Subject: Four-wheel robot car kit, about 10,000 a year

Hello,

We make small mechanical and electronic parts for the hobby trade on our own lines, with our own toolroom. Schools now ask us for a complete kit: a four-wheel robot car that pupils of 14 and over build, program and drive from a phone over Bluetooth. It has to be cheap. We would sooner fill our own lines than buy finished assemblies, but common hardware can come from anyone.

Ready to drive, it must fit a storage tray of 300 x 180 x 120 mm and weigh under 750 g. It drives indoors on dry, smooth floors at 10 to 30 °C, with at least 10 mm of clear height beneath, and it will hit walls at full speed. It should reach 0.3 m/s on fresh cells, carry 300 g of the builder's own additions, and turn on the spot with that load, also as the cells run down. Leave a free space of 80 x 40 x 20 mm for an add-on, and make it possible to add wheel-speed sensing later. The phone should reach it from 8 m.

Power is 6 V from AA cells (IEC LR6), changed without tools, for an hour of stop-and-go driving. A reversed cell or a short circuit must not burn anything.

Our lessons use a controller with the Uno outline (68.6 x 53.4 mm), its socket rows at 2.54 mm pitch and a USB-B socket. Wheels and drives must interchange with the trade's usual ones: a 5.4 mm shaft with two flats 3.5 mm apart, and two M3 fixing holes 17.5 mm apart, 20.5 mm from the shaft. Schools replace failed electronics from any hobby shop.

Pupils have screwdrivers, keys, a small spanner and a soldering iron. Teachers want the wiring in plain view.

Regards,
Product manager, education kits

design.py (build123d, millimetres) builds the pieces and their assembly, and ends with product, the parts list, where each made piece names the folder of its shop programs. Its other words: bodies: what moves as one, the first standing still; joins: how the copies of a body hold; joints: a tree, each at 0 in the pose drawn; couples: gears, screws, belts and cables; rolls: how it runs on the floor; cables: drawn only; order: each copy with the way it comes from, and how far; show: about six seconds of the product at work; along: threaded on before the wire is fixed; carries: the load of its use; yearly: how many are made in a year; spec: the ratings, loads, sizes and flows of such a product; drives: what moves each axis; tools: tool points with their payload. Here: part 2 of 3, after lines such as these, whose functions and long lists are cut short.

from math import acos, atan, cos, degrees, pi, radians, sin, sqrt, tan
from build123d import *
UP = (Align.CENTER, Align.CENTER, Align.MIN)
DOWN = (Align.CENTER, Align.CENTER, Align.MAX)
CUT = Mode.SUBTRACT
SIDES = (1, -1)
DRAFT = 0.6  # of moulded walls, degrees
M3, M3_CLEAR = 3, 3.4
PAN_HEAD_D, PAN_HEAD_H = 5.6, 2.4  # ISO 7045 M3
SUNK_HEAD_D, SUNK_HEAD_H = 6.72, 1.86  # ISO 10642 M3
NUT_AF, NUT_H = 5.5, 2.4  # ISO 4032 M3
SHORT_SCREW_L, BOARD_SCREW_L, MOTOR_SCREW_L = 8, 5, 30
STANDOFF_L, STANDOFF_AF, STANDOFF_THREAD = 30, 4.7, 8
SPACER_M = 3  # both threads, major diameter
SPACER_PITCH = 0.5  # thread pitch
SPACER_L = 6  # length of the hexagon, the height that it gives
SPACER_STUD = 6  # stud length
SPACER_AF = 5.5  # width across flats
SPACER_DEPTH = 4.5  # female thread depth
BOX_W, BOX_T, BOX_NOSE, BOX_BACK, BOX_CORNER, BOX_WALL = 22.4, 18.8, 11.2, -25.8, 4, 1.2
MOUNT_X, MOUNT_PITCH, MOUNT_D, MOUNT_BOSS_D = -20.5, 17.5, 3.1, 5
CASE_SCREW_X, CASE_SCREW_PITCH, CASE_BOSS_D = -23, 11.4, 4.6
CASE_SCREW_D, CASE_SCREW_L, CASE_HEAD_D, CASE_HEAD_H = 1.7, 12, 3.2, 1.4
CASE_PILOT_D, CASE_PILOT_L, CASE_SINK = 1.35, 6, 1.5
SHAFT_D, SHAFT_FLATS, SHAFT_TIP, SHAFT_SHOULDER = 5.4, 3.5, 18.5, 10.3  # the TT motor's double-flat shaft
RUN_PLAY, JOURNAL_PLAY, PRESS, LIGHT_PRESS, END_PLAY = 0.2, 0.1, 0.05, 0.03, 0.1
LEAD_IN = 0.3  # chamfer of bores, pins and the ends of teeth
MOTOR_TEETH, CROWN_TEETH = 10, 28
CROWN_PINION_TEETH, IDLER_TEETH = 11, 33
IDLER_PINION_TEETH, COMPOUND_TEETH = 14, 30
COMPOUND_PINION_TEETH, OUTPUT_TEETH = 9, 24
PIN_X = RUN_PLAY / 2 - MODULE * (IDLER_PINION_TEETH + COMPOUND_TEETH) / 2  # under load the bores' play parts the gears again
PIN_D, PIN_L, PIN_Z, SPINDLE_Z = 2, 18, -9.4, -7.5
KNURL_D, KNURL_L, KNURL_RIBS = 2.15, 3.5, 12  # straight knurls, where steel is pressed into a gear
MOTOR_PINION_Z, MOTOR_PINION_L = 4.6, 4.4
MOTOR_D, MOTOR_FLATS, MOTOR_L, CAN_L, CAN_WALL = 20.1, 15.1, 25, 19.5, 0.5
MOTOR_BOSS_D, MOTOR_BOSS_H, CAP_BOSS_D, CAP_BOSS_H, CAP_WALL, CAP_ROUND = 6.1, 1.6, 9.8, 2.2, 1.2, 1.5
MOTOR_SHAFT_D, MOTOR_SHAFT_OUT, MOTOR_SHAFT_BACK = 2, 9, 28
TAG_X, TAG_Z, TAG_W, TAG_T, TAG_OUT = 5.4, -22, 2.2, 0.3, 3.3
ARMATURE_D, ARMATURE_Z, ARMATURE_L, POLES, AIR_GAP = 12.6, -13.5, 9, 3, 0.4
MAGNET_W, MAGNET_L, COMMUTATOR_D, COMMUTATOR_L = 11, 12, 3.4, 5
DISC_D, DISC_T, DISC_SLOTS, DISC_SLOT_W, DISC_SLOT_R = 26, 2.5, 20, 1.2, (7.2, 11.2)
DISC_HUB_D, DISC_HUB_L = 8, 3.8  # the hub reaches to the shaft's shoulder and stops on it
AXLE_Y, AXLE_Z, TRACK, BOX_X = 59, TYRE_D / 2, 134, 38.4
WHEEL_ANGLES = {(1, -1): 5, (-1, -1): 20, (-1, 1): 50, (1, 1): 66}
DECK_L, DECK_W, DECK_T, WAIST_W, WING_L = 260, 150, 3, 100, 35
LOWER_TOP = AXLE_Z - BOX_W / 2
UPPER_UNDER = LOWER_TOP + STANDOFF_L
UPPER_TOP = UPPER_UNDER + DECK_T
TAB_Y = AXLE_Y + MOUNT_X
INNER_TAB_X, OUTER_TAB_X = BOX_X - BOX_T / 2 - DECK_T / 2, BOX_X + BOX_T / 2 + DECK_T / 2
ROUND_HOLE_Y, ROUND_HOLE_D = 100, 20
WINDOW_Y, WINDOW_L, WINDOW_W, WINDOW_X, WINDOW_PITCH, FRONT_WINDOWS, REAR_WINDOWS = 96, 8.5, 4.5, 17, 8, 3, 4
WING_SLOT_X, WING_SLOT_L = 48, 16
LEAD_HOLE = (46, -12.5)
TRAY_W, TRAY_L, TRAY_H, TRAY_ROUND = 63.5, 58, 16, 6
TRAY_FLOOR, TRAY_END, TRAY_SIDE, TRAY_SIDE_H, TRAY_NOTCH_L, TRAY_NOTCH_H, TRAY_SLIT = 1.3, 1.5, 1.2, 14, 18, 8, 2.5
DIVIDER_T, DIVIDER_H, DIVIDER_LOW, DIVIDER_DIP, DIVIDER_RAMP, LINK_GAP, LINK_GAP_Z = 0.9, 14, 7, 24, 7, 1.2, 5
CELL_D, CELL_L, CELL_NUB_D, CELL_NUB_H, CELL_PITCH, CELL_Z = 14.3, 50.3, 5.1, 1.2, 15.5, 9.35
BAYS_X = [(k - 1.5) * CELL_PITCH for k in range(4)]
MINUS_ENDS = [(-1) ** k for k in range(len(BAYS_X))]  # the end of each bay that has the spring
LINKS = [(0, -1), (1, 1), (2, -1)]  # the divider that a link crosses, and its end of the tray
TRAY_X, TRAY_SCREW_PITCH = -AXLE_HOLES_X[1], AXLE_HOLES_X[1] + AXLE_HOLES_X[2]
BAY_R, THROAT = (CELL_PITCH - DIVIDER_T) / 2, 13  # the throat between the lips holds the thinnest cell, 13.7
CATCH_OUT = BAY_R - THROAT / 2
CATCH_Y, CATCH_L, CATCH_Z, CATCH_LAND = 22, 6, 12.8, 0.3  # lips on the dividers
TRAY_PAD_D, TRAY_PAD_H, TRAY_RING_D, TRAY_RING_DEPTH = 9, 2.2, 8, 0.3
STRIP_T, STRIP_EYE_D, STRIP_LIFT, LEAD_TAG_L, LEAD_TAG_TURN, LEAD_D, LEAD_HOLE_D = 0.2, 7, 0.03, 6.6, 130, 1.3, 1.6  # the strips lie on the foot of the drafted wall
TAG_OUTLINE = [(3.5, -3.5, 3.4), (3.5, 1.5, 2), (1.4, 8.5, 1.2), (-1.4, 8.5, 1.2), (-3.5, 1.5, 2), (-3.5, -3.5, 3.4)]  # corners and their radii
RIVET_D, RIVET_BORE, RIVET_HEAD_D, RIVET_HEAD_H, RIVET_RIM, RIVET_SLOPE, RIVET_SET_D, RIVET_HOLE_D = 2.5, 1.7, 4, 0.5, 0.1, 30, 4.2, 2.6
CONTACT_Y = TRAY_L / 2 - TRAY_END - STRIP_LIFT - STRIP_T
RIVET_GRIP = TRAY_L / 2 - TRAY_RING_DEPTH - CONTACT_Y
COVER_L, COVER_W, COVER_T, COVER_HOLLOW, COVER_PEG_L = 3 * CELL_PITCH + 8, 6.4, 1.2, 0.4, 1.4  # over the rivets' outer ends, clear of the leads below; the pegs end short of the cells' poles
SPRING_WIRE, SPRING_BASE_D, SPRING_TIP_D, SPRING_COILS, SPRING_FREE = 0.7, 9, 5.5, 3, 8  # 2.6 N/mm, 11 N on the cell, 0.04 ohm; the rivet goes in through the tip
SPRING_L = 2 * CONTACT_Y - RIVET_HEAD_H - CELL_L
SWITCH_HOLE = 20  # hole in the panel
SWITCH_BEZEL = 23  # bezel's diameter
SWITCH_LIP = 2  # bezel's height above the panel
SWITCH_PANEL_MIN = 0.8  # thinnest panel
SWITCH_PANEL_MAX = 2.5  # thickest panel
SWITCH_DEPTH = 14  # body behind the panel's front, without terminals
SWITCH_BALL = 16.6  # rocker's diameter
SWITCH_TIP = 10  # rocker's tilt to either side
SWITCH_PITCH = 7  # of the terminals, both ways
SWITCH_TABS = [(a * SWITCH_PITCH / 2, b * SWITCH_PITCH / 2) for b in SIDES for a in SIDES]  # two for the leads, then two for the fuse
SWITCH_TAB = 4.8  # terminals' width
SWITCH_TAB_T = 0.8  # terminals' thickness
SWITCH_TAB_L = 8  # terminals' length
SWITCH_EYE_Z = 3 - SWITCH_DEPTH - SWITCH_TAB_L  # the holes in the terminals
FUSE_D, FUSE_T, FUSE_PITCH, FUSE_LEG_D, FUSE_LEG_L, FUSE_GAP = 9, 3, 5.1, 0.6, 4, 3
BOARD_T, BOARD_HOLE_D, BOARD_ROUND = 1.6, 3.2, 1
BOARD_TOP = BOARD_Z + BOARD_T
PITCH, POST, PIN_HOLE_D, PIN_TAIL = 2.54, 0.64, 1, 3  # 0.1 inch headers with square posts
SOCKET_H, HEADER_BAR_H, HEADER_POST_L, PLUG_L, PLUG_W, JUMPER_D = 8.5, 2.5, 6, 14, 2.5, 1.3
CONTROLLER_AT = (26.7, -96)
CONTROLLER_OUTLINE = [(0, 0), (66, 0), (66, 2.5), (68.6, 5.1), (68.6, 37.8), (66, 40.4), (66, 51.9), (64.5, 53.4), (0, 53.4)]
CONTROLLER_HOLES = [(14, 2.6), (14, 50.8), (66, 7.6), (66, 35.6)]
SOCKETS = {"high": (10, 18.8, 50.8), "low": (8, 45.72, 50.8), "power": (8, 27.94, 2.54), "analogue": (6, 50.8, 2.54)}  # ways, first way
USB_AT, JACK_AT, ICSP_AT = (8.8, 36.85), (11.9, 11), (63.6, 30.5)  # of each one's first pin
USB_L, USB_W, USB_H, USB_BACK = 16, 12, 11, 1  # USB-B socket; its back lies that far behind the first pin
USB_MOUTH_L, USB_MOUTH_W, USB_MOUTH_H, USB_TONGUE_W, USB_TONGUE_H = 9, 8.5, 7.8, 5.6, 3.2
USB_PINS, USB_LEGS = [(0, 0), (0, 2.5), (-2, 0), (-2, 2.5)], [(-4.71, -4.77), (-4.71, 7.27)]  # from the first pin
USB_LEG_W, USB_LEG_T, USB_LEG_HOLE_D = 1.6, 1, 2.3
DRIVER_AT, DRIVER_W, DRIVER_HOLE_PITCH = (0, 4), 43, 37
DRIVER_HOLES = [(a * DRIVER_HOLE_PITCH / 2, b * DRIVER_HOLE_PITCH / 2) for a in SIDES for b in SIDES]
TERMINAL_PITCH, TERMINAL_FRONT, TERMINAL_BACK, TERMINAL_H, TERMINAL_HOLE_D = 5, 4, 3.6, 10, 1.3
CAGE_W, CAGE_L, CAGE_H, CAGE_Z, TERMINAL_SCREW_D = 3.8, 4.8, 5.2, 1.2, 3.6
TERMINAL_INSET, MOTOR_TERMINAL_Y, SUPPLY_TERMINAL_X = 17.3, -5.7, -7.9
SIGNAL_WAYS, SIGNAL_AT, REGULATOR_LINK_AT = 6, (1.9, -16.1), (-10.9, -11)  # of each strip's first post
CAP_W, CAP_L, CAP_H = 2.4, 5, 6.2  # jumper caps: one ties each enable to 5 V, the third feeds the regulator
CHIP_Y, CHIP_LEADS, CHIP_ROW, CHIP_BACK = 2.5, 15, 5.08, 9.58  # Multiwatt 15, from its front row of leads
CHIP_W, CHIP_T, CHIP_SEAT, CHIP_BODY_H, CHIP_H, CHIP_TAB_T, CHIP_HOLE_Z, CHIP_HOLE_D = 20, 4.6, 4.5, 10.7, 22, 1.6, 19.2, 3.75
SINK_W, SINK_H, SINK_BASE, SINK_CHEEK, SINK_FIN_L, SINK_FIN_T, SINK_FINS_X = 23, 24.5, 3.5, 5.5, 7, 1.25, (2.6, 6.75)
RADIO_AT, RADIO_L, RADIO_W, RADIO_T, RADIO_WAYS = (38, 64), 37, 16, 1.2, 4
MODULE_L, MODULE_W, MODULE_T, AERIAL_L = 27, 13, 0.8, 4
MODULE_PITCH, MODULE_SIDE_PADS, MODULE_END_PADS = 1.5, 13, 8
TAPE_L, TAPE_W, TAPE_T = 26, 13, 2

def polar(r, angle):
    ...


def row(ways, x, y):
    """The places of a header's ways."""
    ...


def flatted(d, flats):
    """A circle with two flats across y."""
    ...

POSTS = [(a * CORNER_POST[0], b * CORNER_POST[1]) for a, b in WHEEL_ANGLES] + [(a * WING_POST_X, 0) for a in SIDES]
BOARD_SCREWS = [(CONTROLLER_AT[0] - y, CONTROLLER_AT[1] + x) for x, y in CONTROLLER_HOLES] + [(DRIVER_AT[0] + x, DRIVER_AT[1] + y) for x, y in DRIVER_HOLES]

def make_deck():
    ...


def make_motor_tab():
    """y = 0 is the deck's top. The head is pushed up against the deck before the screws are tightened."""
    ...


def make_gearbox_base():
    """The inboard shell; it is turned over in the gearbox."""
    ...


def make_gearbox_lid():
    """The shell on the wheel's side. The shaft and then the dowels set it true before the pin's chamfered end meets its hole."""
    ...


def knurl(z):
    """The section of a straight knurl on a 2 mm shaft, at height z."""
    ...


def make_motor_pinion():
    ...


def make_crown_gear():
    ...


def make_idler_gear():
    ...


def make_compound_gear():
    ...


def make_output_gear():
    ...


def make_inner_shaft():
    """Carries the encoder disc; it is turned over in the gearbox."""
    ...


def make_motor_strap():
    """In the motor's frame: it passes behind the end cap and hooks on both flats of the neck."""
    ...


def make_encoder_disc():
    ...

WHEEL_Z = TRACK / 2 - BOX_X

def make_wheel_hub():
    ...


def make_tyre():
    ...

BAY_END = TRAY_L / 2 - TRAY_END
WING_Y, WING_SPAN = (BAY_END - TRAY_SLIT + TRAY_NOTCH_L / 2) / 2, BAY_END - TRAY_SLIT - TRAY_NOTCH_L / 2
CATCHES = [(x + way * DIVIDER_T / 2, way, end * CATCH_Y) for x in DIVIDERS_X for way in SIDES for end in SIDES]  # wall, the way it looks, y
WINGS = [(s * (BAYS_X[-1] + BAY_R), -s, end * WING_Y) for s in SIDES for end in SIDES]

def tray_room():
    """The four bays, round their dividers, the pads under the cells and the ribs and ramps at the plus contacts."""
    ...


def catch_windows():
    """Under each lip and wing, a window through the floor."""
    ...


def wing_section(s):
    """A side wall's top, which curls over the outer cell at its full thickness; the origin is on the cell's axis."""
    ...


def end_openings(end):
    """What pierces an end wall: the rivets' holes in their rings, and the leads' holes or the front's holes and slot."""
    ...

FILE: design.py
def make_battery_tray():
    with BuildPart() as tray:
        with BuildSketch(Plane.XZ) as end:
            Trapezoid(TRAY_W + 2 * CELL_Z * tan(radians(DRAFT)), TRAY_H, 90 - DRAFT, align=(Align.CENTER, Align.MIN))
            fillet(end.vertices().group_by(Axis.Y)[-1], TRAY_ROUND)
        extrude(amount=TRAY_L / 2, both=True)
        add(tray_room(), mode=CUT)
        for s in SIDES:  # the side walls have a notch for a finger, and a slit at each end wall that frees their wings
            with BuildSketch(Plane.YZ.offset(s * TRAY_W / 2)):
                with Locations((0, CELL_Z)):
                    Trapezoid(2 * BAY_END + 2 * TRAY_H * tan(radians(DRAFT)), TRAY_H, 90 - DRAFT, rotation=180, align=(Align.CENTER, Align.MAX))
                    Trapezoid(TRAY_NOTCH_L, CELL_Z - TRAY_NOTCH_H, 45, rotation=180, align=(Align.CENTER, Align.MIN))
            extrude(amount=2 * TRAY_SIDE, both=True, mode=CUT)
        add(catch_windows(), mode=CUT)
        for x, way, y in WINGS:
            with BuildPart() as wing:
                extrude(Plane.XZ.offset(-y) * Pos(x + way * BAY_R, CELL_Z) * wing_section(-way), WING_SPAN / 2, both=True)
                with BuildSketch(Plane.YZ.offset(x)):
                    with Locations((y, CELL_Z)):
                        Trapezoid(WING_SPAN, TRAY_H, 80, align=(Align.CENTER, Align.MIN))
                extrude(amount=TRAY_ROUND, both=True, mode=Mode.INTERSECT)
        for x, way, y in CATCHES:
            with BuildSketch(Plane.XZ.offset(-y)):
                lip = [(-END_PLAY, CATCH_Z), (CATCH_OUT, CATCH_Z), (CATCH_OUT, CATCH_Z + CATCH_LAND), (-END_PLAY, DIVIDER_H)]
                Polygon(*[(x + way * out, z) for out, z in lip[::way]], align=None)
            extrude(amount=CATCH_L / 2, both=True)
        with Locations([(s * TRAY_SCREW_PITCH / 2, 0, TRAY_PAD_H) for s in SIDES]):
            CounterSinkHole(M3_CLEAR / 2, SUNK_HEAD_D / 2, TRAY_PAD_H, 90)
        for s in SIDES:
            add(end_openings(s), mode=CUT)
    return tray.part


def make_contact_link():
    with BuildPart() as link:
        with BuildSketch():
            SlotCenterToCenter(CELL_PITCH, STRIP_EYE_D)
            with GridLocations(CELL_PITCH, 1, 2, 1):
                Circle(RIVET_HOLE_D / 2, mode=CUT)
        extrude(amount=STRIP_T)
    return link.part


def make_lead_tag():
    with BuildPart() as tag:
        with BuildSketch() as outline:
            Polygon(*[corner[:2] for corner in TAG_OUTLINE], align=None)
            for x, y, radius in TAG_OUTLINE:
                fillet(outline.vertices().sort_by_distance((x, y, 0))[0], radius)
            Circle(RIVET_HOLE_D / 2, mode=CUT)
            with Locations((0, LEAD_TAG_L)):
                Circle(LEAD_HOLE_D / 2, mode=CUT)
        extrude(amount=STRIP_T)
    return tag.part


def make_cell_spring():
    """Conical, as it sits under a cell. The wire runs from an eye for the rivet out to the base coil, and up to the tip."""
    eye, base, tip = (RIVET_HOLE_D + SPRING_WIRE) / 2, (SPRING_BASE_D - SPRING_WIRE) / 2, (SPRING_TIP_D - SPRING_WIRE) / 2
    low, high, step = SPRING_WIRE / 2, SPRING_L - SPRING_WIRE / 2, 30
    stretches = [(0.75, eye, eye, low, low), (0.75, eye, base, low, low), (SPRING_COILS, base, tip, low, high), (0.4, tip, tip, high, high)]  # turns, radii, heights
    places = [(r0 + (r1 - r0) * k / count, z0 + (z1 - z0) * k / count) for turns, r0, r1, z0, z1 in stretches for count in [round(turns * 360 / step)] for k in range(count)]
    with BuildPart() as spring:
        with BuildLine():
            wire = Spline([(*polar(r, k * step), z) for k, (r, z) in enumerate(places)])
        with BuildSketch(Plane(origin=wire @ 0, z_dir=wire % 0)):
            Circle(SPRING_WIRE / 2)
        sweep(path=wire)
    return spring.part


def make_contact_rivet(grip):
    """Its head is domed, so that a cell's pole slides on to it; its end is rolled over."""
    crown = RIVET_HEAD_D / 2 - (RIVET_HEAD_H - RIVET_RIM) / tan(radians(RIVET_SLOPE))
    with BuildPart() as rivet:
        Cylinder(RIVET_HEAD_D / 2, RIVET_RIM, align=UP)
        with Locations((0, 0, RIVET_RIM)):
            Cone(RIVET_HEAD_D / 2, crown, RIVET_HEAD_H - RIVET_RIM, align=UP)
        Cylinder(RIVET_D / 2, grip, align=DOWN)
        with Locations((0, 0, -grip)):
            Cylinder(RIVET_SET_D / 2, RIVET_HEAD_H, align=DOWN)
        fillet(rivet.edges().group_by(Axis.Z)[0], RIVET_HEAD_H * 0.8)
        Cylinder(RIVET_BORE / 2, 4 * grip, mode=CUT)
    return rivet.part


def make_rivet_cover():
    """It lies on an end wall, hollow over the rivets' ends, with a peg for each rivet's bore."""
    with BuildPart() as cover:
        Box(COVER_L, COVER_W, COVER_T, align=UP)
        with GridLocations(CELL_PITCH, 1, len(BAYS_X), 1):
            Cylinder(RIVET_SET_D / 2 + RUN_PLAY, COVER_HOLLOW, align=UP, mode=CUT)
        with Locations((0, 0, COVER_T / 2)), GridLocations(CELL_PITCH, 1, len(BAYS_X), 1):
            Cylinder((RIVET_BORE + PRESS) / 2, COVER_T / 2 + COVER_PEG_L, align=DOWN)
        chamfer(cover.edges().group_by(Axis.Z)[0], LEAD_IN)
    return cover.part


def make_cell():
    with BuildPart() as cell:
        Cylinder(CELL_D / 2, CELL_L - CELL_NUB_H, align=UP)
        fillet(cell.edges().filter_by(GeomType.CIRCLE), 0.5)
        Cylinder(CELL_NUB_D / 2, CELL_L, align=UP)
    return cell.part


def make_switch_body():
    r, down = SWITCH_HOLE / 2 - 0.15, (Align.CENTER, Align.CENTER, Align.MAX)
    with BuildPart() as body:
        Cylinder(SWITCH_BEZEL / 2, SWITCH_LIP, align=(Align.CENTER, Align.CENTER, Align.MIN))
        fillet(body.edges().group_by(Axis.Z)[-1], SWITCH_LIP / 2)
        Cylinder(r, SWITCH_DEPTH, align=down)
        with BuildSketch(Plane.XZ):
            for s in (-1, 1):
                with BuildLine():
                    Polyline((s * (r - 1), -SWITCH_PANEL_MIN), (s * (r + 0.15), -SWITCH_PANEL_MIN), (s * (r + 0.9), -SWITCH_PANEL_MAX - 0.4), (s * (r - 0.2), -SWITCH_DEPTH + 1), (s * (r - 1), -SWITCH_DEPTH + 1), close=True)
                make_face()
        extrude(amount=2.5, both=True)  # sprung wings: their slope grips the hole's back edge at any panel thickness
        Sphere(SWITCH_BALL / 2 + 0.2, mode=Mode.SUBTRACT)  # the seat that the rocker tips in
        with Locations(*[(x, y, 0.5 - SWITCH_DEPTH) for x, y in SWITCH_TABS]):
            Box(SWITCH_TAB, SWITCH_TAB_T, SWITCH_TAB_L + 0.5, align=down)
        with Locations(*[Location((x, y, 3 - SWITCH_DEPTH - SWITCH_TAB_L), (90, 0, 0)) for x, y in SWITCH_TABS]):
            Cylinder(SWITCH_TAB / 6, 2, mode=Mode.SUBTRACT)
    return body.part


def make_switch_rocker():
    r, up = SWITCH_BALL / 2, SWITCH_LIP - 0.2
    with BuildPart() as rocker:
        with Locations(Location((0, 0, 0), (SWITCH_TIP, 0, 0))):
            Sphere(r)  # a ball cut to a rocker, so that it tips in its seat without a gap
            with Locations((0, 0, -r / 2)):
                Box(2 * r, 2 * r, r, align=(Align.CENTER, Align.CENTER, Align.MAX), mode=Mode.SUBTRACT)
            for side, align in ((1, Align.MIN), (-1, Align.MAX)):
                with Locations(Location((0, 0, up), (side * SWITCH_TIP, 0, 0))):
                    Box(3 * r, 3 * r, 2 * r, align=(Align.CENTER, align, Align.MIN), mode=Mode.SUBTRACT)
            with Locations(Location((0, 0, up), (SWITCH_TIP, 0, 0))):
                with Locations((0, r / 2, 0)):
                    Box(r / 12, r / 3, 0.4, mode=Mode.SUBTRACT)  # I
            with Locations(Location((0, 0, up), (-SWITCH_TIP, 0, 0))):
                with Locations((0, -r / 2, 0)):
                    Torus(r / 6, r / 24, mode=Mode.SUBTRACT)  # O
    return rocker.part


def make_fuse():
    """It lies flat, with its legs toward +y."""
    with BuildPart() as fuse:
        Cylinder(FUSE_D / 2, FUSE_T)
        fillet(fuse.edges().filter_by(GeomType.CIRCLE), FUSE_T / 3)
        with Locations(FUSE_LEGS):
            add(make_fuse_leg(), mode=CUT)
    return fuse.part


def make_fuse_leg():
    with BuildPart() as leg:
        Cylinder(FUSE_LEG_D / 2, FUSE_D / 2 + FUSE_LEG_L, align=UP)
    return leg.part


FUSE_SPLAY = degrees(atan((SWITCH_PITCH - FUSE_PITCH) / 2 / (FUSE_D / 2 + FUSE_GAP)))
FUSE_LEGS = [Pos(s * FUSE_PITCH / 2, 0) * Rot(0, 0, -s * FUSE_SPLAY) * Rot(-90, 0, 0) for s in SIDES]


# ---------------------------------------------------------------- boards and what is soldered to them

TERMINALS = {"supply": (3, SUPPLY_TERMINAL_X, -TERMINAL_INSET, 0), "right": (2, -TERMINAL_INSET, MOTOR_TERMINAL_Y, -90), "left": (2, TERMINAL_INSET, MOTOR_TERMINAL_Y, 90)}  # poles, place, turn
SIGNAL_FRONT, SIGNAL_BACK = row(SIGNAL_WAYS, 0, 0), row(SIGNAL_WAYS, 0, PITCH)
SIGNAL_POSTS = SIGNAL_FRONT + [SIGNAL_BACK[0], SIGNAL_BACK[-1]]  # enable A, four inputs, enable B; 5 V behind each enable
LINK_POSTS = row(2, 0, 0)
CHIP_PINS = [((k - CHIP_LEADS // 2) * PITCH / 2, CHIP_ROW * (k % 2)) for k in range(CHIP_LEADS)]


def poles(name):
    """The places of a terminal's pins on the driver."""
    count, x, y, turn = TERMINALS[name]
    return [(x + dx, y + dy) for dx, dy in (polar((k - (count - 1) / 2) * TERMINAL_PITCH, turn) for k in range(count))]


def make_controller_board():
    with BuildPart() as board:
        with BuildSketch():
            Polygon(*CONTROLLER_OUTLINE, align=None)
            with Locations(CONTROLLER_HOLES):
                Circle(BOARD_HOLE_D / 2, mode=CUT)
            with Locations([way for socket in SOCKETS.values() for way in row(*socket)]):
                Circle(PIN_HOLE_D / 2, mode=CUT)
            with Locations(USB_AT), Locations(USB_PINS):
                Circle(PIN_HOLE_D / 2, mode=CUT)
            with Locations(USB_AT), Locations(USB_LEGS):
                Circle(USB_LEG_HOLE_D / 2, mode=CUT)
        extrude(amount=BOARD_T)
    return board.part


def make_driver_board():
    with BuildPart() as board:
        with BuildSketch():
            RectangleRounded(DRIVER_W, DRIVER_W, BOARD_ROUND)
            with Locations(DRIVER_HOLES):
                Circle(BOARD_HOLE_D / 2, mode=CUT)
            for at, pins in ((SIGNAL_AT, SIGNAL_POSTS), (REGULATOR_LINK_AT, LINK_POSTS), ((0, CHIP_Y), CHIP_PINS)):
                with Locations(at), Locations(pins):
                    Circle(PIN_HOLE_D / 2, mode=CUT)
            with Locations([pole for name in TERMINALS for pole in poles(name)]):
                Circle(TERMINAL_HOLE_D / 2, mode=CUT)
        extrude(amount=BOARD_T)
    return board.part


def sink_sketch():
    """The chip bears on y = 0, between two cheeks."""
    with BuildSketch() as section:
        Rectangle(SINK_W, SINK_BASE, align=(Align.CENTER, Align.MIN))
        with Locations([(s * x, 0) for x in SINK_FINS_X for s in SIDES]):
            Rectangle(SINK_FIN_T, SINK_BASE + SINK_FIN_L, align=(Align.CENTER, Align.MIN))
        with Locations([(s * (SINK_W - SINK_FIN_T) / 2, -SINK_CHEEK) for s in SIDES]):
            Rectangle(SINK_FIN_T, SINK_CHEEK + SINK_BASE + SINK_FIN_L, align=(Align.CENTER, Align.MIN))
        fillet([v for v in section.vertices() if abs(v.Y) > 0.01 and (abs(v.X) < SINK_W / 2 - 0.01 or abs(v.Y - SINK_BASE) > 0.01)], 0.4)
    return section.sketch


def make_heat_sink():
    with BuildPart() as sink:
        extrude(sink_sketch(), SINK_H)
        with Locations(Location((0, 0, CHIP_HOLE_Z), (90, 0, 0))):
            Hole(M3 / 2, SINK_BASE)  # M3, tapped through
    return sink.part


def make_bridge_body():
    with BuildPart() as body:
        with Locations((0, CHIP_BACK - CHIP_TAB_T, CHIP_SEAT)):
            Box(CHIP_W, CHIP_T - CHIP_TAB_T, CHIP_BODY_H, align=(Align.CENTER, Align.MAX, Align.MIN))
    return body.part


def make_bridge_leads():
    """The L298N's tab and its two staggered rows of leads."""
    wide, thick, knee = 0.7, 0.5, CHIP_SEAT - 1.5
    with BuildPart() as leads:
        with Locations((0, CHIP_BACK, CHIP_SEAT)):
            Box(CHIP_W, CHIP_TAB_T, CHIP_H - CHIP_SEAT, align=(Align.CENTER, Align.MAX, Align.MIN))
        chamfer(leads.edges().filter_by(Axis.Y).group_by(Axis.Z)[-1], 2)
        with Locations(Location((0, CHIP_BACK, CHIP_HOLE_Z), (-90, 0, 0))):
            Hole(CHIP_HOLE_D / 2)
        root = CHIP_BACK - CHIP_TAB_T - 1.2
        for x, y in CHIP_PINS:
            with BuildSketch(Plane.YZ.offset(x)):
                line = [(y, -PIN_TAIL), (y, knee - 1), (root, knee), (root, CHIP_SEAT)]
                Polygon(*[(a + thick / 2, z - thick / 2 * (0 < k < 3)) for k, (a, z) in enumerate(line)], *[(a - thick / 2, z + thick / 2 * (0 < k < 3)) for k, (a, z) in enumerate(reversed(line))], align=None)
            extrude(amount=wide / 2, both=True)
    return leads.part


def make_terminal_housing(count):
    with BuildPart() as housing:
        with BuildSketch(Plane.YZ):
            Polygon((-TERMINAL_FRONT, 0), (TERMINAL_BACK, 0), (TERMINAL_BACK, CAGE_Z + CAGE_H), (TERMINAL_BACK - 0.6, TERMINAL_H), (1.2 - TERMINAL_FRONT, TERMINAL_H), (-TERMINAL_FRONT, CAGE_Z + CAGE_H), align=None)
        extrude(amount=count * TERMINAL_PITCH / 2, both=True)
        with GridLocations(TERMINAL_PITCH, 1, count, 1):
            with Locations((0, CAGE_L / 2, CAGE_Z)):
                Box(CAGE_W, 2 * CAGE_L, CAGE_H, align=(Align.CENTER, Align.MAX, Align.MIN), mode=CUT)
            with Locations((0, 0, CAGE_H)):
                Cylinder(TERMINAL_SCREW_D / 2 + END_PLAY, TERMINAL_H, align=UP, mode=CUT)
            Cylinder(PIN_HOLE_D / 2, CAGE_H, mode=CUT)
        with Locations((0, 0, TERMINAL_H)), GridLocations(TERMINAL_PITCH, 1, count - 1, 1):  # slits between the poles
            Box(0.5, TERMINAL_SCREW_D, 2, align=DOWN, mode=CUT)
    return housing.part


def make_terminal_clamp():
    """One pole: cage, pin and screw."""
    with BuildPart() as clamp:
        with Locations((0, 0, CAGE_Z)):
            Box(CAGE_W, CAGE_L, CAGE_H, align=UP)
            Cylinder(PIN_HOLE_D / 2, CAGE_Z + PIN_TAIL, align=DOWN)
        with Locations((0, 0, CAGE_Z + CAGE_H / 2)):
            Box(CAGE_W - 0.8, CAGE_L, CAGE_H - 2, mode=CUT)
        with Locations((0, 0, CAGE_Z + CAGE_H)):
            Cylinder(TERMINAL_SCREW_D / 2, 2.6, align=UP)
        with Locations((0, 0, TERMINAL_H - 1)):
            Box(TERMINAL_SCREW_D, 0.6, 1.6, mode=CUT)
            Box(0.6, TERMINAL_SCREW_D * 2 / 3, 1.6, mode=CUT)
    return clamp.part


def make_socket(ways):
    """The first way is at the origin."""
    with BuildPart() as socket:
        with Locations(row(ways, 0, 0)):
            Box(PITCH, PITCH, SOCKET_H, align=UP)
            Box(POST, POST / 2, PIN_TAIL, align=DOWN)
            with Locations((0, 0, SOCKET_H)):
                Box(POST - 0.02, POST - 0.02, HEADER_POST_L + 0.5, align=DOWN, mode=CUT)
                Box(PITCH / 2, PITCH / 2, 0.6, align=DOWN, mode=CUT)
    return socket.part


def make_usb_socket():
    """USB-B, with its mouth toward -x and its first pin at the origin."""
    middle = USB_PINS[1][1] / 2
    with BuildPart() as usb:
        with Locations((USB_BACK, middle, 0)):
            Box(USB_L, USB_W, USB_H, align=(Align.MAX, Align.CENTER, Align.MIN))
        with Locations((USB_BACK - USB_L, middle, USB_H / 2)):
            Box(2 * USB_MOUTH_L, USB_MOUTH_W, USB_MOUTH_H, mode=CUT)
            Box(USB_MOUTH_L + END_PLAY, USB_TONGUE_W, USB_TONGUE_H, align=(Align.MIN, Align.CENTER, Align.CENTER))
        with Locations(USB_PINS):
            Box(POST, POST / 2, PIN_TAIL, align=DOWN)
        with Locations(USB_LEGS):
            Box(USB_LEG_W, USB_LEG_T, PIN_TAIL, align=DOWN)
    return usb.part


def make_header_bar(places):
    with BuildPart() as bar:
        with BuildSketch():
            with Locations(places):
                Rectangle(PITCH, PITCH)
                Rectangle(POST, POST, mode=CUT)
        extrude(amount=HEADER_BAR_H)
    return bar.part


def make_header_posts(places):
    with BuildPart() as posts:
        with Locations([(x, y, -PIN_TAIL) for x, y in places]):
            Box(POST, POST, PIN_TAIL + HEADER_BAR_H + HEADER_POST_L, align=UP)
    return posts.part


def make_jumper_cap():
    """It stands on z = 0 over two posts, the first at the origin; its top is open for a probe."""
    with BuildPart() as cap:
        with Locations((PITCH / 2, 0)):
            Box(CAP_L, CAP_W, CAP_H, align=UP)
        chamfer(cap.edges().filter_by(Axis.Z), 0.3)
        with Locations((PITCH / 2, 0, CAP_H)):
            Box(CAP_L - 1.2, CAP_W / 2, 1, align=DOWN, mode=CUT)
        with Locations(LINK_POSTS):
            Box(POST - 0.02, POST - 0.02, CAP_H, align=UP, mode=CUT)
    return cap.part


def make_jumper_plug(male):
    """It stands on z = 0, with its wire at the top."""
    with BuildPart() as plug:
        Box(PLUG_W, PLUG_W, PLUG_L, align=UP)
        with Locations((0, 0, PLUG_L)):
            Hole(JUMPER_D / 2 + END_PLAY, 3)
        if male:
            Box(POST, POST, HEADER_POST_L, align=DOWN)
        else:
            Box(POST - 0.02, POST - 0.02, HEADER_POST_L + 0.5, align=UP, mode=CUT)
    return plug.part


MODULE_Y = (RADIO_L - MODULE_L) / 2
RADIO_PINS = Location((-(RADIO_WAYS - 1) * PITCH / 2, HEADER_BAR_H - RADIO_L / 2, RADIO_T + PITCH / 2), (90, 0, 0))


def make_radio_carrier():
    with BuildPart() as carrier:
        Box(RADIO_W, RADIO_L, RADIO_T, align=UP)
        with Locations((0, MODULE_Y, RADIO_T)):
            Box(MODULE_W, MODULE_L, MODULE_T, align=UP)
    return carrier.part


def make_radio_chips():
    """Radio chip, flash memory, crystal and regulator, and the carrier's small parts."""
    with BuildPart() as chips:
        for x, y, w, l in ((1, 2.5, 8, 8), (1, -7.5, 8, 6), (-4.8, 3, 2.4, 3.2), (-4.8, -7, 1.6, 3)):
            with Locations((x, MODULE_Y + y, RADIO_T + MODULE_T)):
                Box(w, l, 1, align=UP)
        with Locations((0, MODULE_Y - MODULE_L / 2 - 2.6, RADIO_T)), GridLocations(PITCH, 1, 5, 1):
            Box(0.8, 1.6, 0.6, align=UP)
    return chips.part


def make_radio_aerial():
    """The meander, and the pads by which the module is soldered to its carrier."""
    bars, track = 9, 0.5
    step, y = (MODULE_W - 2) / (bars - 1), RADIO_L / 2 - 0.6 - AERIAL_L / 2
    with BuildPart() as aerial:
        with BuildSketch(Plane.XY.offset(RADIO_T + MODULE_T)):
            with Locations((0, y)), GridLocations(step, 1, bars, 1):
                Rectangle(track, AERIAL_L)
            with Locations([((k + 1 - bars / 2) * step, y + (-1) ** k * (AERIAL_L - track) / 2) for k in range(bars - 1)]):
                Rectangle(step, track)
        extrude(amount=0.1)
        with Locations((0, MODULE_Y - AERIAL_L * 3 / 4, RADIO_T)), GridLocations(MODULE_W + MODULE_T, MODULE_PITCH, 2, MODULE_SIDE_PADS):
            Box(MODULE_T, MODULE_T, MODULE_T, align=UP)
        with Locations((0, MODULE_Y - (MODULE_L + MODULE_T) / 2, RADIO_T)), GridLocations(MODULE_PITCH, 1, MODULE_END_PADS, 1):
            Box(MODULE_T, MODULE_T, MODULE_T, align=UP)
    return aerial.part


def make_radio_posts():
    """Right-angled posts, in the frame of their bar."""
    with BuildPart() as posts:
        with Locations([(x, y, -PITCH) for x, y in row(RADIO_WAYS, 0, 0)]):
            Box(POST, POST, PITCH + HEADER_BAR_H + HEADER_POST_L, align=UP)
            Box(POST, PITCH / 2, POST, align=(Align.CENTER, Align.MAX, Align.MIN))
    return posts.part


def make_foam_tape():
    with BuildPart() as tape:
        with BuildSketch():
            RectangleRounded(TAPE_W, TAPE_L, 1)
        extrude(amount=TAPE_T)
    return tape.part


# ---------------------------------------------------------------- the bought motor

BRUSHES = [Location((0, 0, TAG_Z), (0, turn, 0)) for turn in (0, 180)]


def make_motor_can():
    with BuildPart() as can:
        extrude(flatted(MOTOR_D, MOTOR_FLATS), -CAN_L)
        chamfer(can.edges().group_by(Axis.Z)[-1], CAN_WALL)
        extrude(Plane.XY.offset(-2 * CAN_WALL) * flatted(MOTOR_D - 2 * CAN_WALL, MOTOR_FLATS - 2 * CAN_WALL), -CAN_L, mode=CUT)
        Cylinder(MOTOR_BOSS_D / 2, MOTOR_BOSS_H, align=UP)  # holds the front bush
        Cylinder(MOTOR_SHAFT_D / 2 + 0.02, MOTOR_L, mode=CUT)
    return can.part


def make_motor_magnets():
    with BuildPart() as magnets:
        with BuildSketch(Plane.XY.offset(ARMATURE_Z + ARMATURE_L / 2)):
            add(flatted(MOTOR_D - 2 * CAN_WALL, MAGNET_W))
            Circle(ARMATURE_D / 2 + AIR_GAP, mode=CUT)
        extrude(amount=MAGNET_L / 2, both=True)
    return magnets.part


def make_motor_cap():
    with BuildPart() as cap:
        extrude(Plane.XY.offset(-CAN_L) * flatted(MOTOR_D, MOTOR_FLATS), CAN_L - MOTOR_L)
        fillet(cap.edges().group_by(Axis.Z)[0], CAP_ROUND)
        extrude(Plane.XY.offset(-CAN_L) * flatted(MOTOR_D - 4 * CAP_WALL, MOTOR_FLATS - 2 * CAP_WALL), CAN_L - MOTOR_L + CAP_WALL, mode=CUT)
        with Locations((0, 0, -MOTOR_L)):
            Cylinder(CAP_BOSS_D / 2, CAP_BOSS_H, align=DOWN)  # holds the rear bush
        with Locations([(s * MOTOR_D / 2, 0, -CAN_L) for s in SIDES]):  # notches for the can's tabs
            Box(CAP_WALL * 1.5, TAG_W, MOTOR_L, align=DOWN, mode=CUT)
        Cylinder(MOTOR_SHAFT_D / 2 + 0.02, MOTOR_SHAFT_BACK, align=DOWN, mode=CUT)
        with Locations(BRUSHES):
            add(make_motor_brush(), mode=CUT)
    return cap.part


def make_motor_brush():
    """A leaf on the commutator that ends in a solder tag on the flat at +y."""
    inner, leaf = MOTOR_FLATS / 2 - CAP_WALL - 1, COMMUTATOR_D / 2 + 0.02
    with BuildPart() as brush:
        with Locations((TAG_X, inner)):
            Box(TAG_W, MOTOR_FLATS / 2 + TAG_OUT - inner, TAG_T, align=(Align.CENTER, Align.MIN, Align.CENTER))
        with Locations((TAG_X, MOTOR_FLATS / 2 + TAG_OUT - TAG_W / 2)):
            Cylinder(TAG_W / 4, 1, mode=CUT)
        with Locations((leaf, inner)):
            Box(TAG_X - leaf, TAG_T, TAG_W, align=(Align.MIN, Align.MIN, Align.CENTER))
            Box(TAG_T, inner + 1, TAG_W, align=(Align.MIN, Align.MAX, Align.CENTER))
    return brush.part


def make_motor_rotor():
    """Shaft, three-pole stack and commutator."""
    with BuildPart() as rotor:
        with BuildSketch(Plane.XY.offset(ARMATURE_Z)):
            Circle(ARMATURE_D / 2)
            Circle(ARMATURE_D / 2 - 1, mode=CUT)
            with PolarLocations(ARMATURE_D / 2, POLES, 180 / POLES):
                Rectangle(3, 1.8, mode=CUT)
            with PolarLocations(ARMATURE_D / 4 - 0.3, POLES):
                Rectangle(ARMATURE_D / 2 - 0.6, 1.6)
            Circle(COMMUTATOR_D / 2)
        extrude(amount=ARMATURE_L)
        with Locations((0, 0, MOTOR_SHAFT_OUT)):
            Cylinder(MOTOR_SHAFT_D / 2, MOTOR_SHAFT_OUT + MOTOR_SHAFT_BACK, align=DOWN)
        extrude(knurl(MOTOR_PINION_Z + (MOTOR_PINION_L - KNURL_L) / 2), KNURL_L, dir=(0, 0, 1))
        with Locations((0, 0, CAP_WALL - MOTOR_L + END_PLAY)):
            Cylinder(COMMUTATOR_D / 2, COMMUTATOR_L, align=UP)
        with Locations((0, 0, -2 * CAN_WALL - END_PLAY)):
            Cylinder(COMMUTATOR_D / 2, 1, align=DOWN)  # thrust washer
    return rotor.part


def make_motor_winding():
    with BuildPart() as winding:
        for k in range(POLES):
            with BuildSketch(Plane(origin=(*polar(2.4, k * 360 / POLES), ARMATURE_Z + ARMATURE_L / 2), x_dir=(0, 0, 1), z_dir=(*polar(1, k * 360 / POLES), 0))):
                SlotOverall(ARMATURE_L + 4, 5)
                Rectangle(ARMATURE_L, 1.6, mode=CUT)
            extrude(amount=2.2)
    return winding.part


# ---------------------------------------------------------------- standard parts

def make_pan_screw(length, d=M3, head_d=PAN_HEAD_D, head_h=PAN_HEAD_H):
    with BuildPart() as screw:
        Cylinder(head_d / 2, head_h, align=UP)
        fillet(screw.edges().group_by(Axis.Z)[-1], head_h / 2)
        with Locations((0, 0, head_h)):  # cross recess
            Box(head_d * 0.55, d / 4, head_h * 0.6, align=DOWN, mode=CUT)
            Box(d / 4, head_d * 0.55, head_h * 0.6, align=DOWN, mode=CUT)
        Cylinder(d / 2, length, align=DOWN)
        chamfer(screw.edges().group_by(Axis.Z)[0], d / 8)
    return screw.part


def make_sunk_screw():
    with BuildPart() as screw:
        Cone(M3 / 2, SUNK_HEAD_D / 2, SUNK_HEAD_H, align=DOWN)
        Cylinder(M3 / 2, SHORT_SCREW_L, align=DOWN)
        with BuildSketch():
            RegularPolygon(1, 6, major_radius=False)
        extrude(amount=-1.3, mode=CUT)
    return screw.part


def make_nut():
    with BuildPart() as nut:
        with BuildSketch():
            RegularPolygon(NUT_AF / 2, 6, major_radius=False)
            Circle(M3 / 2, mode=CUT)
        extrude(amount=NUT_H)
    return nut.part


def make_standoff():
    with BuildPart() as standoff:
        with BuildSketch():
            RegularPolygon(STANDOFF_AF / 2, 6, major_radius=False)
        extrude(amount=STANDOFF_L)
        with Locations((0, 0, 0), (0, 0, STANDOFF_L - STANDOFF_THREAD)):
            Cylinder(M3 / 2, STANDOFF_THREAD, align=UP, mode=CUT)
    return standoff.part


def make_spacer_standoff():
    up, down = (Align.CENTER, Align.CENTER, Align.MIN), (Align.CENTER, Align.CENTER, Align.MAX)
    with BuildPart() as standoff:
        Cylinder(0.59 * SPACER_AF, SPACER_L, align=up)
        chamfer(standoff.edges().filter_by(GeomType.CIRCLE), 0.08 * SPACER_AF)  # turned ends, which cut the hexagon's corners
        with BuildSketch():
            RegularPolygon(SPACER_AF / 2, 6, major_radius=False, rotation=30)
        extrude(amount=SPACER_L, mode=Mode.INTERSECT)
        with Locations((0, 0, SPACER_L)):
            Cylinder(SPACER_M / 2, SPACER_DEPTH, align=down, mode=Mode.SUBTRACT)  # female thread, at its major diameter
        Cylinder(SPACER_M / 2 - 0.65 * SPACER_PITCH, 1.5 * SPACER_PITCH, align=down)  # undercut
        with Locations((0, 0, -1.5 * SPACER_PITCH)):
            Cylinder(SPACER_M / 2, SPACER_STUD - 1.5 * SPACER_PITCH, align=down)  # stud
        chamfer(standoff.edges().group_by(Axis.Z)[0], 0.6 * SPACER_PITCH)
    return standoff.part


def make_gear_pin():
    with BuildPart() as pin:
        Cylinder(PIN_D / 2, PIN_L, align=UP)
        chamfer(pin.edges().filter_by(GeomType.CIRCLE), LEAD_IN)
    return pin.part


def make_spindle():
    with BuildPart() as spindle:
        add(make_gear_pin())
        for z in (1, PIN_L - 1 - KNURL_L):
            extrude(knurl(z), KNURL_L, dir=(0, 0, 1))
    return spindle.part


# ---------------------------------------------------------------- where everything stands

CORNERS = list(WHEEL_ANGLES)
CORNER_NAMES = ["front left", "front right", "rear right", "rear left"]
OVER = Rot(180, 0, 0)
GEARBOXES = [Location(Plane(origin=(a * BOX_X, b * AXLE_Y, AXLE_Z), x_dir=(0, b, 0), z_dir=(a, 0, 0))) for a, b in CORNERS]
MOTORS = [box * Location(Plane(origin=(BOX_BACK, 0, 0), x_dir=(0, 1, 0), z_dir=(1, 0, 0))) for box in GEARBOXES]


def train(wheel):
    """The angles at which compound gear, idler, crown and motor pinion mesh with the output gear."""
    compound = (180 - (wheel - 180) * OUTPUT_TEETH) / COMPOUND_PINION_TEETH
    idler = 180 + (180 - compound * COMPOUND_TEETH) / IDLER_PINION_TEETH
    crown = (180 - (idler - 180) * IDLER_TEETH) / CROWN_PINION_TEETH
    return wheel, compound, idler, crown, 270 + (180 - (crown - 180) * CROWN_TEETH) / MOTOR_TEETH


TRAINS = [train(angle) for angle in WHEEL_ANGLES.values()]
SHAFTS, COMPOUNDS, IDLERS, CROWNS = ([box * Pos(x, 0, 0) * Rot(0, 0, angles[k]) for box, angles in zip(GEARBOXES, TRAINS)] for k, x in enumerate((0, PIN_X, 0, PIN_X)))
ROTORS = [motor * Rot(0, 0, angles[-1]) for motor, angles in zip(MOTORS, TRAINS)]
MOUNTS = [box * Pos(MOUNT_X, -s * a * b * MOUNT_PITCH / 2, 0) * Rot(0, 0, 90) for box, (a, b) in zip(GEARBOXES, CORNERS) for s in SIDES]  # the lower one first
TABS = [Location(Plane(origin=(a * x - DECK_T / 2, b * TAB_Y, LOWER_TOP), x_dir=(0, 1, 0), z_dir=(1, 0, 0))) for x in (INNER_TAB_X, OUTER_TAB_X) for a, b in CORNERS]

TRAY = Pos(TRAY_X, AXLE_Y, UPPER_TOP)
TRAY_SCREWS = [(TRAY_X + s * TRAY_SCREW_PITCH / 2, AXLE_Y) for s in SIDES]


def contact(x, end):
    """On the inner face of the contact strips, looking into the bay."""
    return TRAY * Location(Plane(origin=(x, end * CONTACT_Y, CELL_Z), x_dir=(end, 0, 0), z_dir=(0, -end, 0)))


SPRINGS = [contact(x, end) for x, end in zip(BAYS_X, MINUS_ENDS)]
PLUS_CONTACTS = [contact(x, -end) for x, end in zip(BAYS_X, MINUS_ENDS)]
LEAD_TAGS = [contact(s * BAYS_X[-1], 1) * Rot(0, 0, -s * LEAD_TAG_TURN) for s in (-1, 1)]  # their tails point into the lower corners, clear of the cells
RIVET_COVERS = [TRAY * Location(Plane(origin=(0, end * TRAY_L / 2, CELL_Z), x_dir=(1, 0, 0), z_dir=(0, end, 0))) for end in SIDES]
SWITCH = Pos(0, ROUND_HOLE_Y, UPPER_TOP) * Rot(0, 0, -90)
FUSE_AT = SWITCH * Pos(0, -SWITCH_PITCH / 2 - FUSE_GAP - FUSE_D / 2, SWITCH_EYE_Z - SWITCH_TAB / 6 + FUSE_LEG_D / 2)
CONTROLLER, DRIVER = Pos(*CONTROLLER_AT, BOARD_TOP) * Rot(0, 0, 90), Pos(*DRIVER_AT, BOARD_TOP)
TERMINAL_AT = {name: DRIVER * Pos(x, y) * Rot(0, 0, turn) for name, (count, x, y, turn) in TERMINALS.items()}
CHIP = DRIVER * Pos(0, CHIP_Y)
HEADER, REGULATOR_LINK = DRIVER * Pos(*SIGNAL_AT), DRIVER * Pos(*REGULATOR_LINK_AT)
JUMPER_CAPS = [at * Pos(0, 0, HEADER_BAR_H) for at in (*[HEADER * Pos(*SIGNAL_FRONT[k]) * Rot(0, 0, 90) for k in (0, -1)], REGULATOR_LINK)]
RADIO = Pos(*RADIO_AT, UPPER_TOP + TAPE_T)

# The controller's ways that take a jumper: D5, D6, D9, D10 to the driver's inputs; 5 V, ground, D2 and D3 to the radio; ground and 5 V from the driver
JUMPED = [("low", 2), ("low", 1), ("high", 8), ("high", 7), ("power", 1), ("power", 5), ("low", 5), ("low", 4), ("power", 6), ("power", 4)]
INPUTS = SIGNAL_FRONT[1:-1]
MALE_PLUGS = [CONTROLLER * Pos(*row(*SOCKETS[name])[k], SOCKET_H) for name, k in JUMPED]
FEMALE_PLUGS = [at * Pos(x, y, HEADER_BAR_H) for at, posts in ((HEADER, INPUTS), (RADIO * RADIO_PINS, row(RADIO_WAYS, 0, 0))) for x, y in posts]

if __name__ == "__main__":
    deck, tab, standoff, spacer, nut = make_deck(), make_motor_tab(), make_standoff(), make_spacer_standoff(), make_nut()
    short_screw, board_screw, motor_screw, sunk_screw = make_pan_screw(SHORT_SCREW_L), make_pan_screw(BOARD_SCREW_L), make_pan_screw(MOTOR_SCREW_L), make_sunk_screw()

    base, lid, strap, pin, spindle = make_gearbox_base(), make_gearbox_lid(), make_motor_strap(), make_gear_pin(), make_spindle()
    case_screw = make_pan_screw(CASE_SCREW_L, CASE_SCREW_D, CASE_HEAD_D, CASE_HEAD_H)
    pinion, crown, idler, compound, output, inner_shaft = make_motor_pinion(), make_crown_gear(), make_idler_gear(), make_compound_gear(), make_output_gear(), make_inner_shaft()
    can, magnets, cap, brush, rotor, winding = make_motor_can(), make_motor_magnets(), make_motor_cap(), make_motor_brush(), make_motor_rotor(), make_motor_winding()
    hub, tyre, disc = make_wheel_hub(), make_tyre(), make_encoder_disc()
    link, tag, spring, cell, fuse_leg = make_contact_link(), make_lead_tag(), make_cell_spring(), make_cell(), make_fuse_leg()
    rivet, spring_rivet, rivet_cover, jumper_cap = make_contact_rivet(RIVET_GRIP), make_contact_rivet(RIVET_GRIP + SPRING_WIRE), make_rivet_cover(), make_jumper_cap()
    socket8, housing2, clamp, male_plug, female_plug = make_socket(8), make_terminal_housing(2), make_terminal_clamp(), make_jumper_plug(True), make_jumper_plug(False)
    assembly = Compound(children=[
        Pos(0, 0, LOWER_TOP - DECK_T) * deck,  # Deck-1
        Pos(0, 0, UPPER_UNDER) * deck,  # Deck-2
        *[Pos(x, y, LOWER_TOP) * standoff for x, y in POSTS],  # Standoff
        *[Pos(x, y, LOWER_TOP - DECK_T) * OVER * short_screw for x, y in POSTS],  # Short screw
        *[Pos(x, y, UPPER_TOP) * short_screw for x, y in POSTS],  # Short screw
        *[at * tab for at in TABS],  # Motor tab
        *[at * Pos(0, 0, BOX_T / 2 + DECK_T) * motor_screw for at in MOUNTS],  # Motor screw
        *[at * Pos(0, 0, -BOX_T / 2 - DECK_T - NUT_H) * nut for at in MOUNTS],  # Nut
        *[at * OVER * base for at in GEARBOXES],  # Gearbox base
        *[at * lid for at in GEARBOXES],  # Gearbox lid
        *[at * OVER * Pos(CASE_SCREW_X, s * CASE_SCREW_PITCH / 2, BOX_T / 2 - CASE_SINK) * case_screw for at in GEARBOXES for s in SIDES],  # Case screw
        *[at * Pos(PIN_X, 0, PIN_Z) * pin for at in GEARBOXES],  # Gear pin
        *[at * Pos(0, 0, SPINDLE_Z) * spindle for at in SHAFTS],  # Spindle
        *[at * crown for at in CROWNS],  # Crown gear
        *[at * idler for at in IDLERS],  # Idler gear
        *[at * compound for at in COMPOUNDS],  # Compound gear
        *[at * output for at in SHAFTS],  # Output gear
        *[at * OVER * inner_shaft for at in SHAFTS],  # Inner shaft
        *[at * can for at in MOTORS],  # Motor can
        *[at * magnets for at in MOTORS],  # Motor magnets
        *[at * cap for at in MOTORS],  # Motor end cap
        *[at * pole * brush for at in MOTORS for pole in BRUSHES],  # Motor brush
        *[at * rotor for at in ROTORS],  # Motor rotor
        *[at * winding for at in ROTORS],  # Motor winding
        *[at * Pos(0, 0, MOTOR_PINION_Z) * pinion for at in ROTORS],  # Motor pinion
        *[at * strap for at in MOTORS],  # Motor strap
        *[at * Pos(0, 0, -SHAFT_SHOULDER - DISC_HUB_L - DISC_T) * disc for at in SHAFTS],  # Encoder disc
        *[at * Pos(0, 0, WHEEL_Z) * hub for at in SHAFTS],  # Wheel hub
        *[at * Pos(0, 0, WHEEL_Z) * tyre for at in SHAFTS],  # Tyre
        TRAY * make_battery_tray(),  # Battery tray-1
        *[Pos(x, y, UPPER_TOP + TRAY_PAD_H) * sunk_screw for x, y in TRAY_SCREWS],  # Tray screw
        *[Pos(x, y, UPPER_UNDER - NUT_H) * nut for x, y in TRAY_SCREWS + BOARD_SCREWS],  # Nut
        *[contact(BAYS_X[k] + CELL_PITCH / 2, end) * Pos(0, 0, -STRIP_T) * link for k, end in LINKS],  # Contact link
        *[at * Pos(0, 0, -STRIP_T) * tag for at in LEAD_TAGS],  # Lead tag
        *[at * rivet for at in PLUS_CONTACTS],  # Contact rivet
        *[at * spring for at in SPRINGS],  # Cell spring
        *[at * Pos(0, 0, SPRING_WIRE) * spring_rivet for at in SPRINGS],  # Spring rivet
        *[at * rivet_cover for at in RIVET_COVERS],  # Rivet cover
        *[at * Pos(0, 0, SPRING_L) * cell for at in SPRINGS],  # Cell
        SWITCH * make_switch_body(),  # Switch body-1
        SWITCH * make_switch_rocker(),  # Switch rocker-1
        FUSE_AT * make_fuse(),  # Fuse-1
        *[FUSE_AT * at * fuse_leg for at in FUSE_LEGS],  # Fuse leg
        *[Pos(x, y, UPPER_TOP) * spacer for x, y in BOARD_SCREWS],  # Spacer
        *[Pos(x, y, BOARD_TOP) * board_screw for x, y in BOARD_SCREWS],  # Board screw
        CONTROLLER * Pos(0, 0, -BOARD_T) * make_controller_board(),  # Controller board-1
        CONTROLLER * Pos(*SOCKETS["high"][1:]) * make_socket(10),  # Long socket-1
        *[CONTROLLER * Pos(*SOCKETS[name][1:]) * socket8 for name in ("low", "power")],  # Socket
        CONTROLLER * Pos(*SOCKETS["analogue"][1:]) * make_socket(6),  # Short socket-1
        CONTROLLER * Pos(*USB_AT) * make_usb_socket(),  # USB socket-1
        DRIVER * Pos(0, 0, -BOARD_T) * make_driver_board(),  # Driver board-1
        CHIP * make_bridge_body(),  # Bridge chip-1
        CHIP * make_bridge_leads(),  # Bridge tab and leads-1
        CHIP * Pos(0, CHIP_BACK) * make_heat_sink(),  # Heat sink-1
        CHIP * Pos(0, CHIP_BACK - CHIP_TAB_T, CHIP_HOLE_Z) * Rot(90, 0, 0) * board_screw,  # Board screw-9
        TERMINAL_AT["supply"] * make_terminal_housing(3),  # Supply terminal-1
        *[DRIVER * Pos(*pole) * clamp for pole in poles("supply")],  # Supply clamp
        *[TERMINAL_AT[name] * housing2 for name in ("right", "left")],  # Motor terminal
        *[DRIVER * Pos(*pole) * Rot(0, 0, 90) * clamp for pole in poles("right") + poles("left")],  # Motor clamp
        HEADER * make_header_bar(SIGNAL_FRONT + SIGNAL_BACK),  # Signal header-1
        HEADER * make_header_posts(SIGNAL_POSTS),  # Signal posts-1
        REGULATOR_LINK * make_header_bar(LINK_POSTS),  # Regulator header-1
        REGULATOR_LINK * make_header_posts(LINK_POSTS),  # Regulator posts-1
        *[at * jumper_cap for at in JUMPER_CAPS],  # Jumper cap
        Pos(*RADIO_AT, UPPER_TOP) * make_foam_tape(),  # Foam tape-1
        RADIO * make_radio_carrier(),  # Radio carrier-1
        RADIO * make_radio_chips(),  # Radio chips-1
        RADIO * make_radio_aerial(),  # Radio aerial-1
        RADIO * RADIO_PINS * make_header_bar(row(RADIO_WAYS, 0, 0)),  # Radio header-1
        RADIO * RADIO_PINS * make_radio_posts(),  # Radio posts-1
        *[at * male_plug for at in MALE_PLUGS],  # Male jumper plug
        *[at * female_plug for at in FEMALE_PLUGS],  # Female jumper plug
    ])


# ---------------------------------------------------------------- wiring

BEND_R = 4.5  # least bend radius of a lead
ARCH_R, ARCH_Z = 9, BOARD_TOP + SOCKET_H + PLUG_L + 10  # the jumpers' arches
ARCH_LIFTS = [0] * 4 + [2, 0, 4, 6, 0, 0]  # where they cross, one lies over the other
ENTRY_Z, UNDER_Z = BOARD_TOP + CAGE_Z + CAGE_H / 2, UPPER_UNDER - 5  # of the terminals' mouths; of the leads between the decks
RIBBON = ["#f07f1e", "#f2d22e", "#2f9e5b", "#2c7fd0", "#d8341f", "#1c1c1c", "#8a5bb5", "#9a9a9a", "#7a4a2a", "#d8341f"]
RED, BLACK = "#d0261c", "#161616"


def spot(place, x=0, y=0, z=0):
    return (place * Pos(x, y, z)).position


def lead(colour, corners, radius=BEND_R, d=LEAD_D):
    """A wire in straight runs between the corners, each rounded."""
    corners = [Vector(c) for c in corners]
    ways = [(b - a).normalized() for a, b in zip(corners, corners[1:])]
    points = [(corners[0], ways[0])]
    for corner, before, after in zip(corners[1:], ways, ways[1:]):
        cut = radius * tan(radians(before.get_angle(after)) / 2)
        points += [(corner - before * cut, before), (corner + after * cut, after)]
    points.append((corners[-1], ways[-1]))
    return {"d": d, "finish": f"{colour} plastic", "through": [["chassis", [round(v, 2) for v in at], [round(v, 3) for v in way]] for at, way in points]}


def motor_leads():
    """From each tag up through the wing slot to its side's terminal."""
    for (a, b), motor in zip(CORNERS, MOTORS):
        for s, colour in zip(SIDES, (RED, BLACK)):
            tag = spot(motor, s * TAG_X, MOTOR_FLATS / 2 + TAG_OUT - TAG_W / 2, TAG_Z)
            rise = b * (WING_SLOT_L / 2 - 2 if tag.Z > AXLE_Z else 2)
            y = DRIVER_AT[1] + MOTOR_TERMINAL_Y + s * TERMINAL_PITCH / 2 + b * LEAD_D * 0.55
            yield lead(colour, [tag, (tag.X, rise, tag.Z), (tag.X, rise, ENTRY_Z + 3 + 3 * s), (a * (TERMINAL_INSET + 12), y, ENTRY_Z), (a * TERMINAL_INSET, y, ENTRY_Z)])


def supply_pole(k, s):
    """In the mouth of the driver's supply terminal, which takes two wires side by side."""
    return spot(TERMINAL_AT["supply"], (k - 1) * TERMINAL_PITCH + s * LEAD_D * 0.55, 0, ENTRY_Z - BOARD_TOP)


def battery_leads():
    """Each goes down through the window behind its own corner of the holder; the red one by way of the switch."""
    minus, plus = (spot(tag, 0, LEAD_TAG_L) for tag in LEAD_TAGS)
    feed, outlet = (spot(SWITCH, *SWITCH_TABS[k], SWITCH_EYE_Z) for k in (1, 0))
    last_window, behind_gearboxes = WINDOW_X + (REAR_WINDOWS - 1) * WINDOW_PITCH, AXLE_Y + 22

    def to_driver(k):
        s, pole = 2 * k - 1, supply_pole(k, -1)
        x, y, front = -4 * (2 - k), LEAD_HOLE[1] - s * LEAD_D * 0.55, pole.Y - 11 - 2 * k
        return [(x, AXLE_Y, UNDER_Z), (x, y, UNDER_Z), (-LEAD_HOLE[0], y, UNDER_Z), (-LEAD_HOLE[0], y, ENTRY_Z), (-TERMINAL_INSET - 12, front, ENTRY_Z), (pole.X, front, ENTRY_Z), pole]

    yield lead(RED, [plus, (plus.X, WINDOW_Y, plus.Z), (WINDOW_X, WINDOW_Y, UPPER_UNDER - 3), (WINDOW_X, feed.Y, feed.Z), feed])
    yield lead(RED, [outlet, (outlet.X + 8, outlet.Y, outlet.Z), (outlet.X + 8, behind_gearboxes + 4, outlet.Z), (-8, behind_gearboxes - 6, outlet.Z + 3), *to_driver(0)])
    yield lead(BLACK, [minus, (minus.X, WINDOW_Y, minus.Z), (-last_window, WINDOW_Y, UNDER_Z - 2), (-4, behind_gearboxes, UNDER_Z), *to_driver(1)])


def jumpers():
    tops = [spot(plug, z=PLUG_L - 2) for plug in MALE_PLUGS]
    tails = [spot(plug, z=PLUG_L - 2) for plug in FEMALE_PLUGS]
    for k, (colour, top) in enumerate(zip(RIBBON, tops)):
        arch = ARCH_Z + ARCH_LIFTS[k]
        if k < len(INPUTS):
            start = [tails[k], (tails[k].X, tails[k].Y, arch)]
        elif k < len(tails):
            start = [tails[k], (tails[k].X, DRIVER_AT[1] + 14, tails[k].Z), (tails[k].X, -12, arch)]
        else:
            pole = supply_pole(1 + k - len(tails), 1)
            start = [pole, (pole.X, pole.Y - 12, pole.Z), (pole.X, top.Y + 5, arch - 12), (top.X - 14, top.Y, arch)]
        yield lead(colour, [*start, (top.X, top.Y, arch), top], ARCH_R)


# ---------------------------------------------------------------- the product

def copies(name, first, last=None):
    return [f"{name}-{k}" for k in (range(first, last + 1) if last else range(1, first + 1))]


def put(names, way=None, travel=30, **more):
    return {"put": [names] if isinstance(names, str) else names, **({"from": list(way), "travel": travel} if way else {}), **more}


def made(folder, material, finish, **more):
    return {"folder": folder, "material": material, "finish": finish, **more}


def bought(name, material, finish, grams, **more):
    return {"bought": name, "material": material, "finish": finish, "grams": grams, **more}


def tapped(start, end):
    return {"male": False, "d": M3, "pitch": 0.5, "from": start, "to": end}


ABOVE, BELOW = (0, 0, 1), (0, 0, -1)
MOTOR_RPM, PAYLOAD_KG = 9600, 0.3
MOTOR = f"small brushed DC motor 130, 3-6 V, {MOTOR_RPM} rpm, 1 A stalled, knurled shaft end, suppressed by a capacitor across its brushes"
ROCKER, FUSE = "round rocker switch, hole 20, two-pole on-off, 6 A 250 V", "resettable fuse, radial, 1.6 A hold, 3.2 A trip, 30 V"
BRIDGE = "L298N dual H-bridge, Multiwatt 15, 2 A a channel"
BLUETOOTH = "HC-06 Bluetooth module on carrier, 3.6-6 V, 50 mA"
TERMINAL, SOCKET = "{}-way screw terminal, 5 mm pitch, 10 A", "{}-way socket strip, 0.1 inch, 8.5 high"
STRIP, LINK_STRIP = "2 x 6 pin strip with eight posts, 0.1 inch, 6 mm posts", "two-way pin strip, 0.1 inch, 6 mm posts"
YELLOW, BLUE = "#f7c908 plastic", "#3b86cc plastic"
bodies, joints, couples, drives, joins, order = {"chassis": ["Deck-1"], "rocker": ["Switch rocker-1"]}, [], [], [], [], []
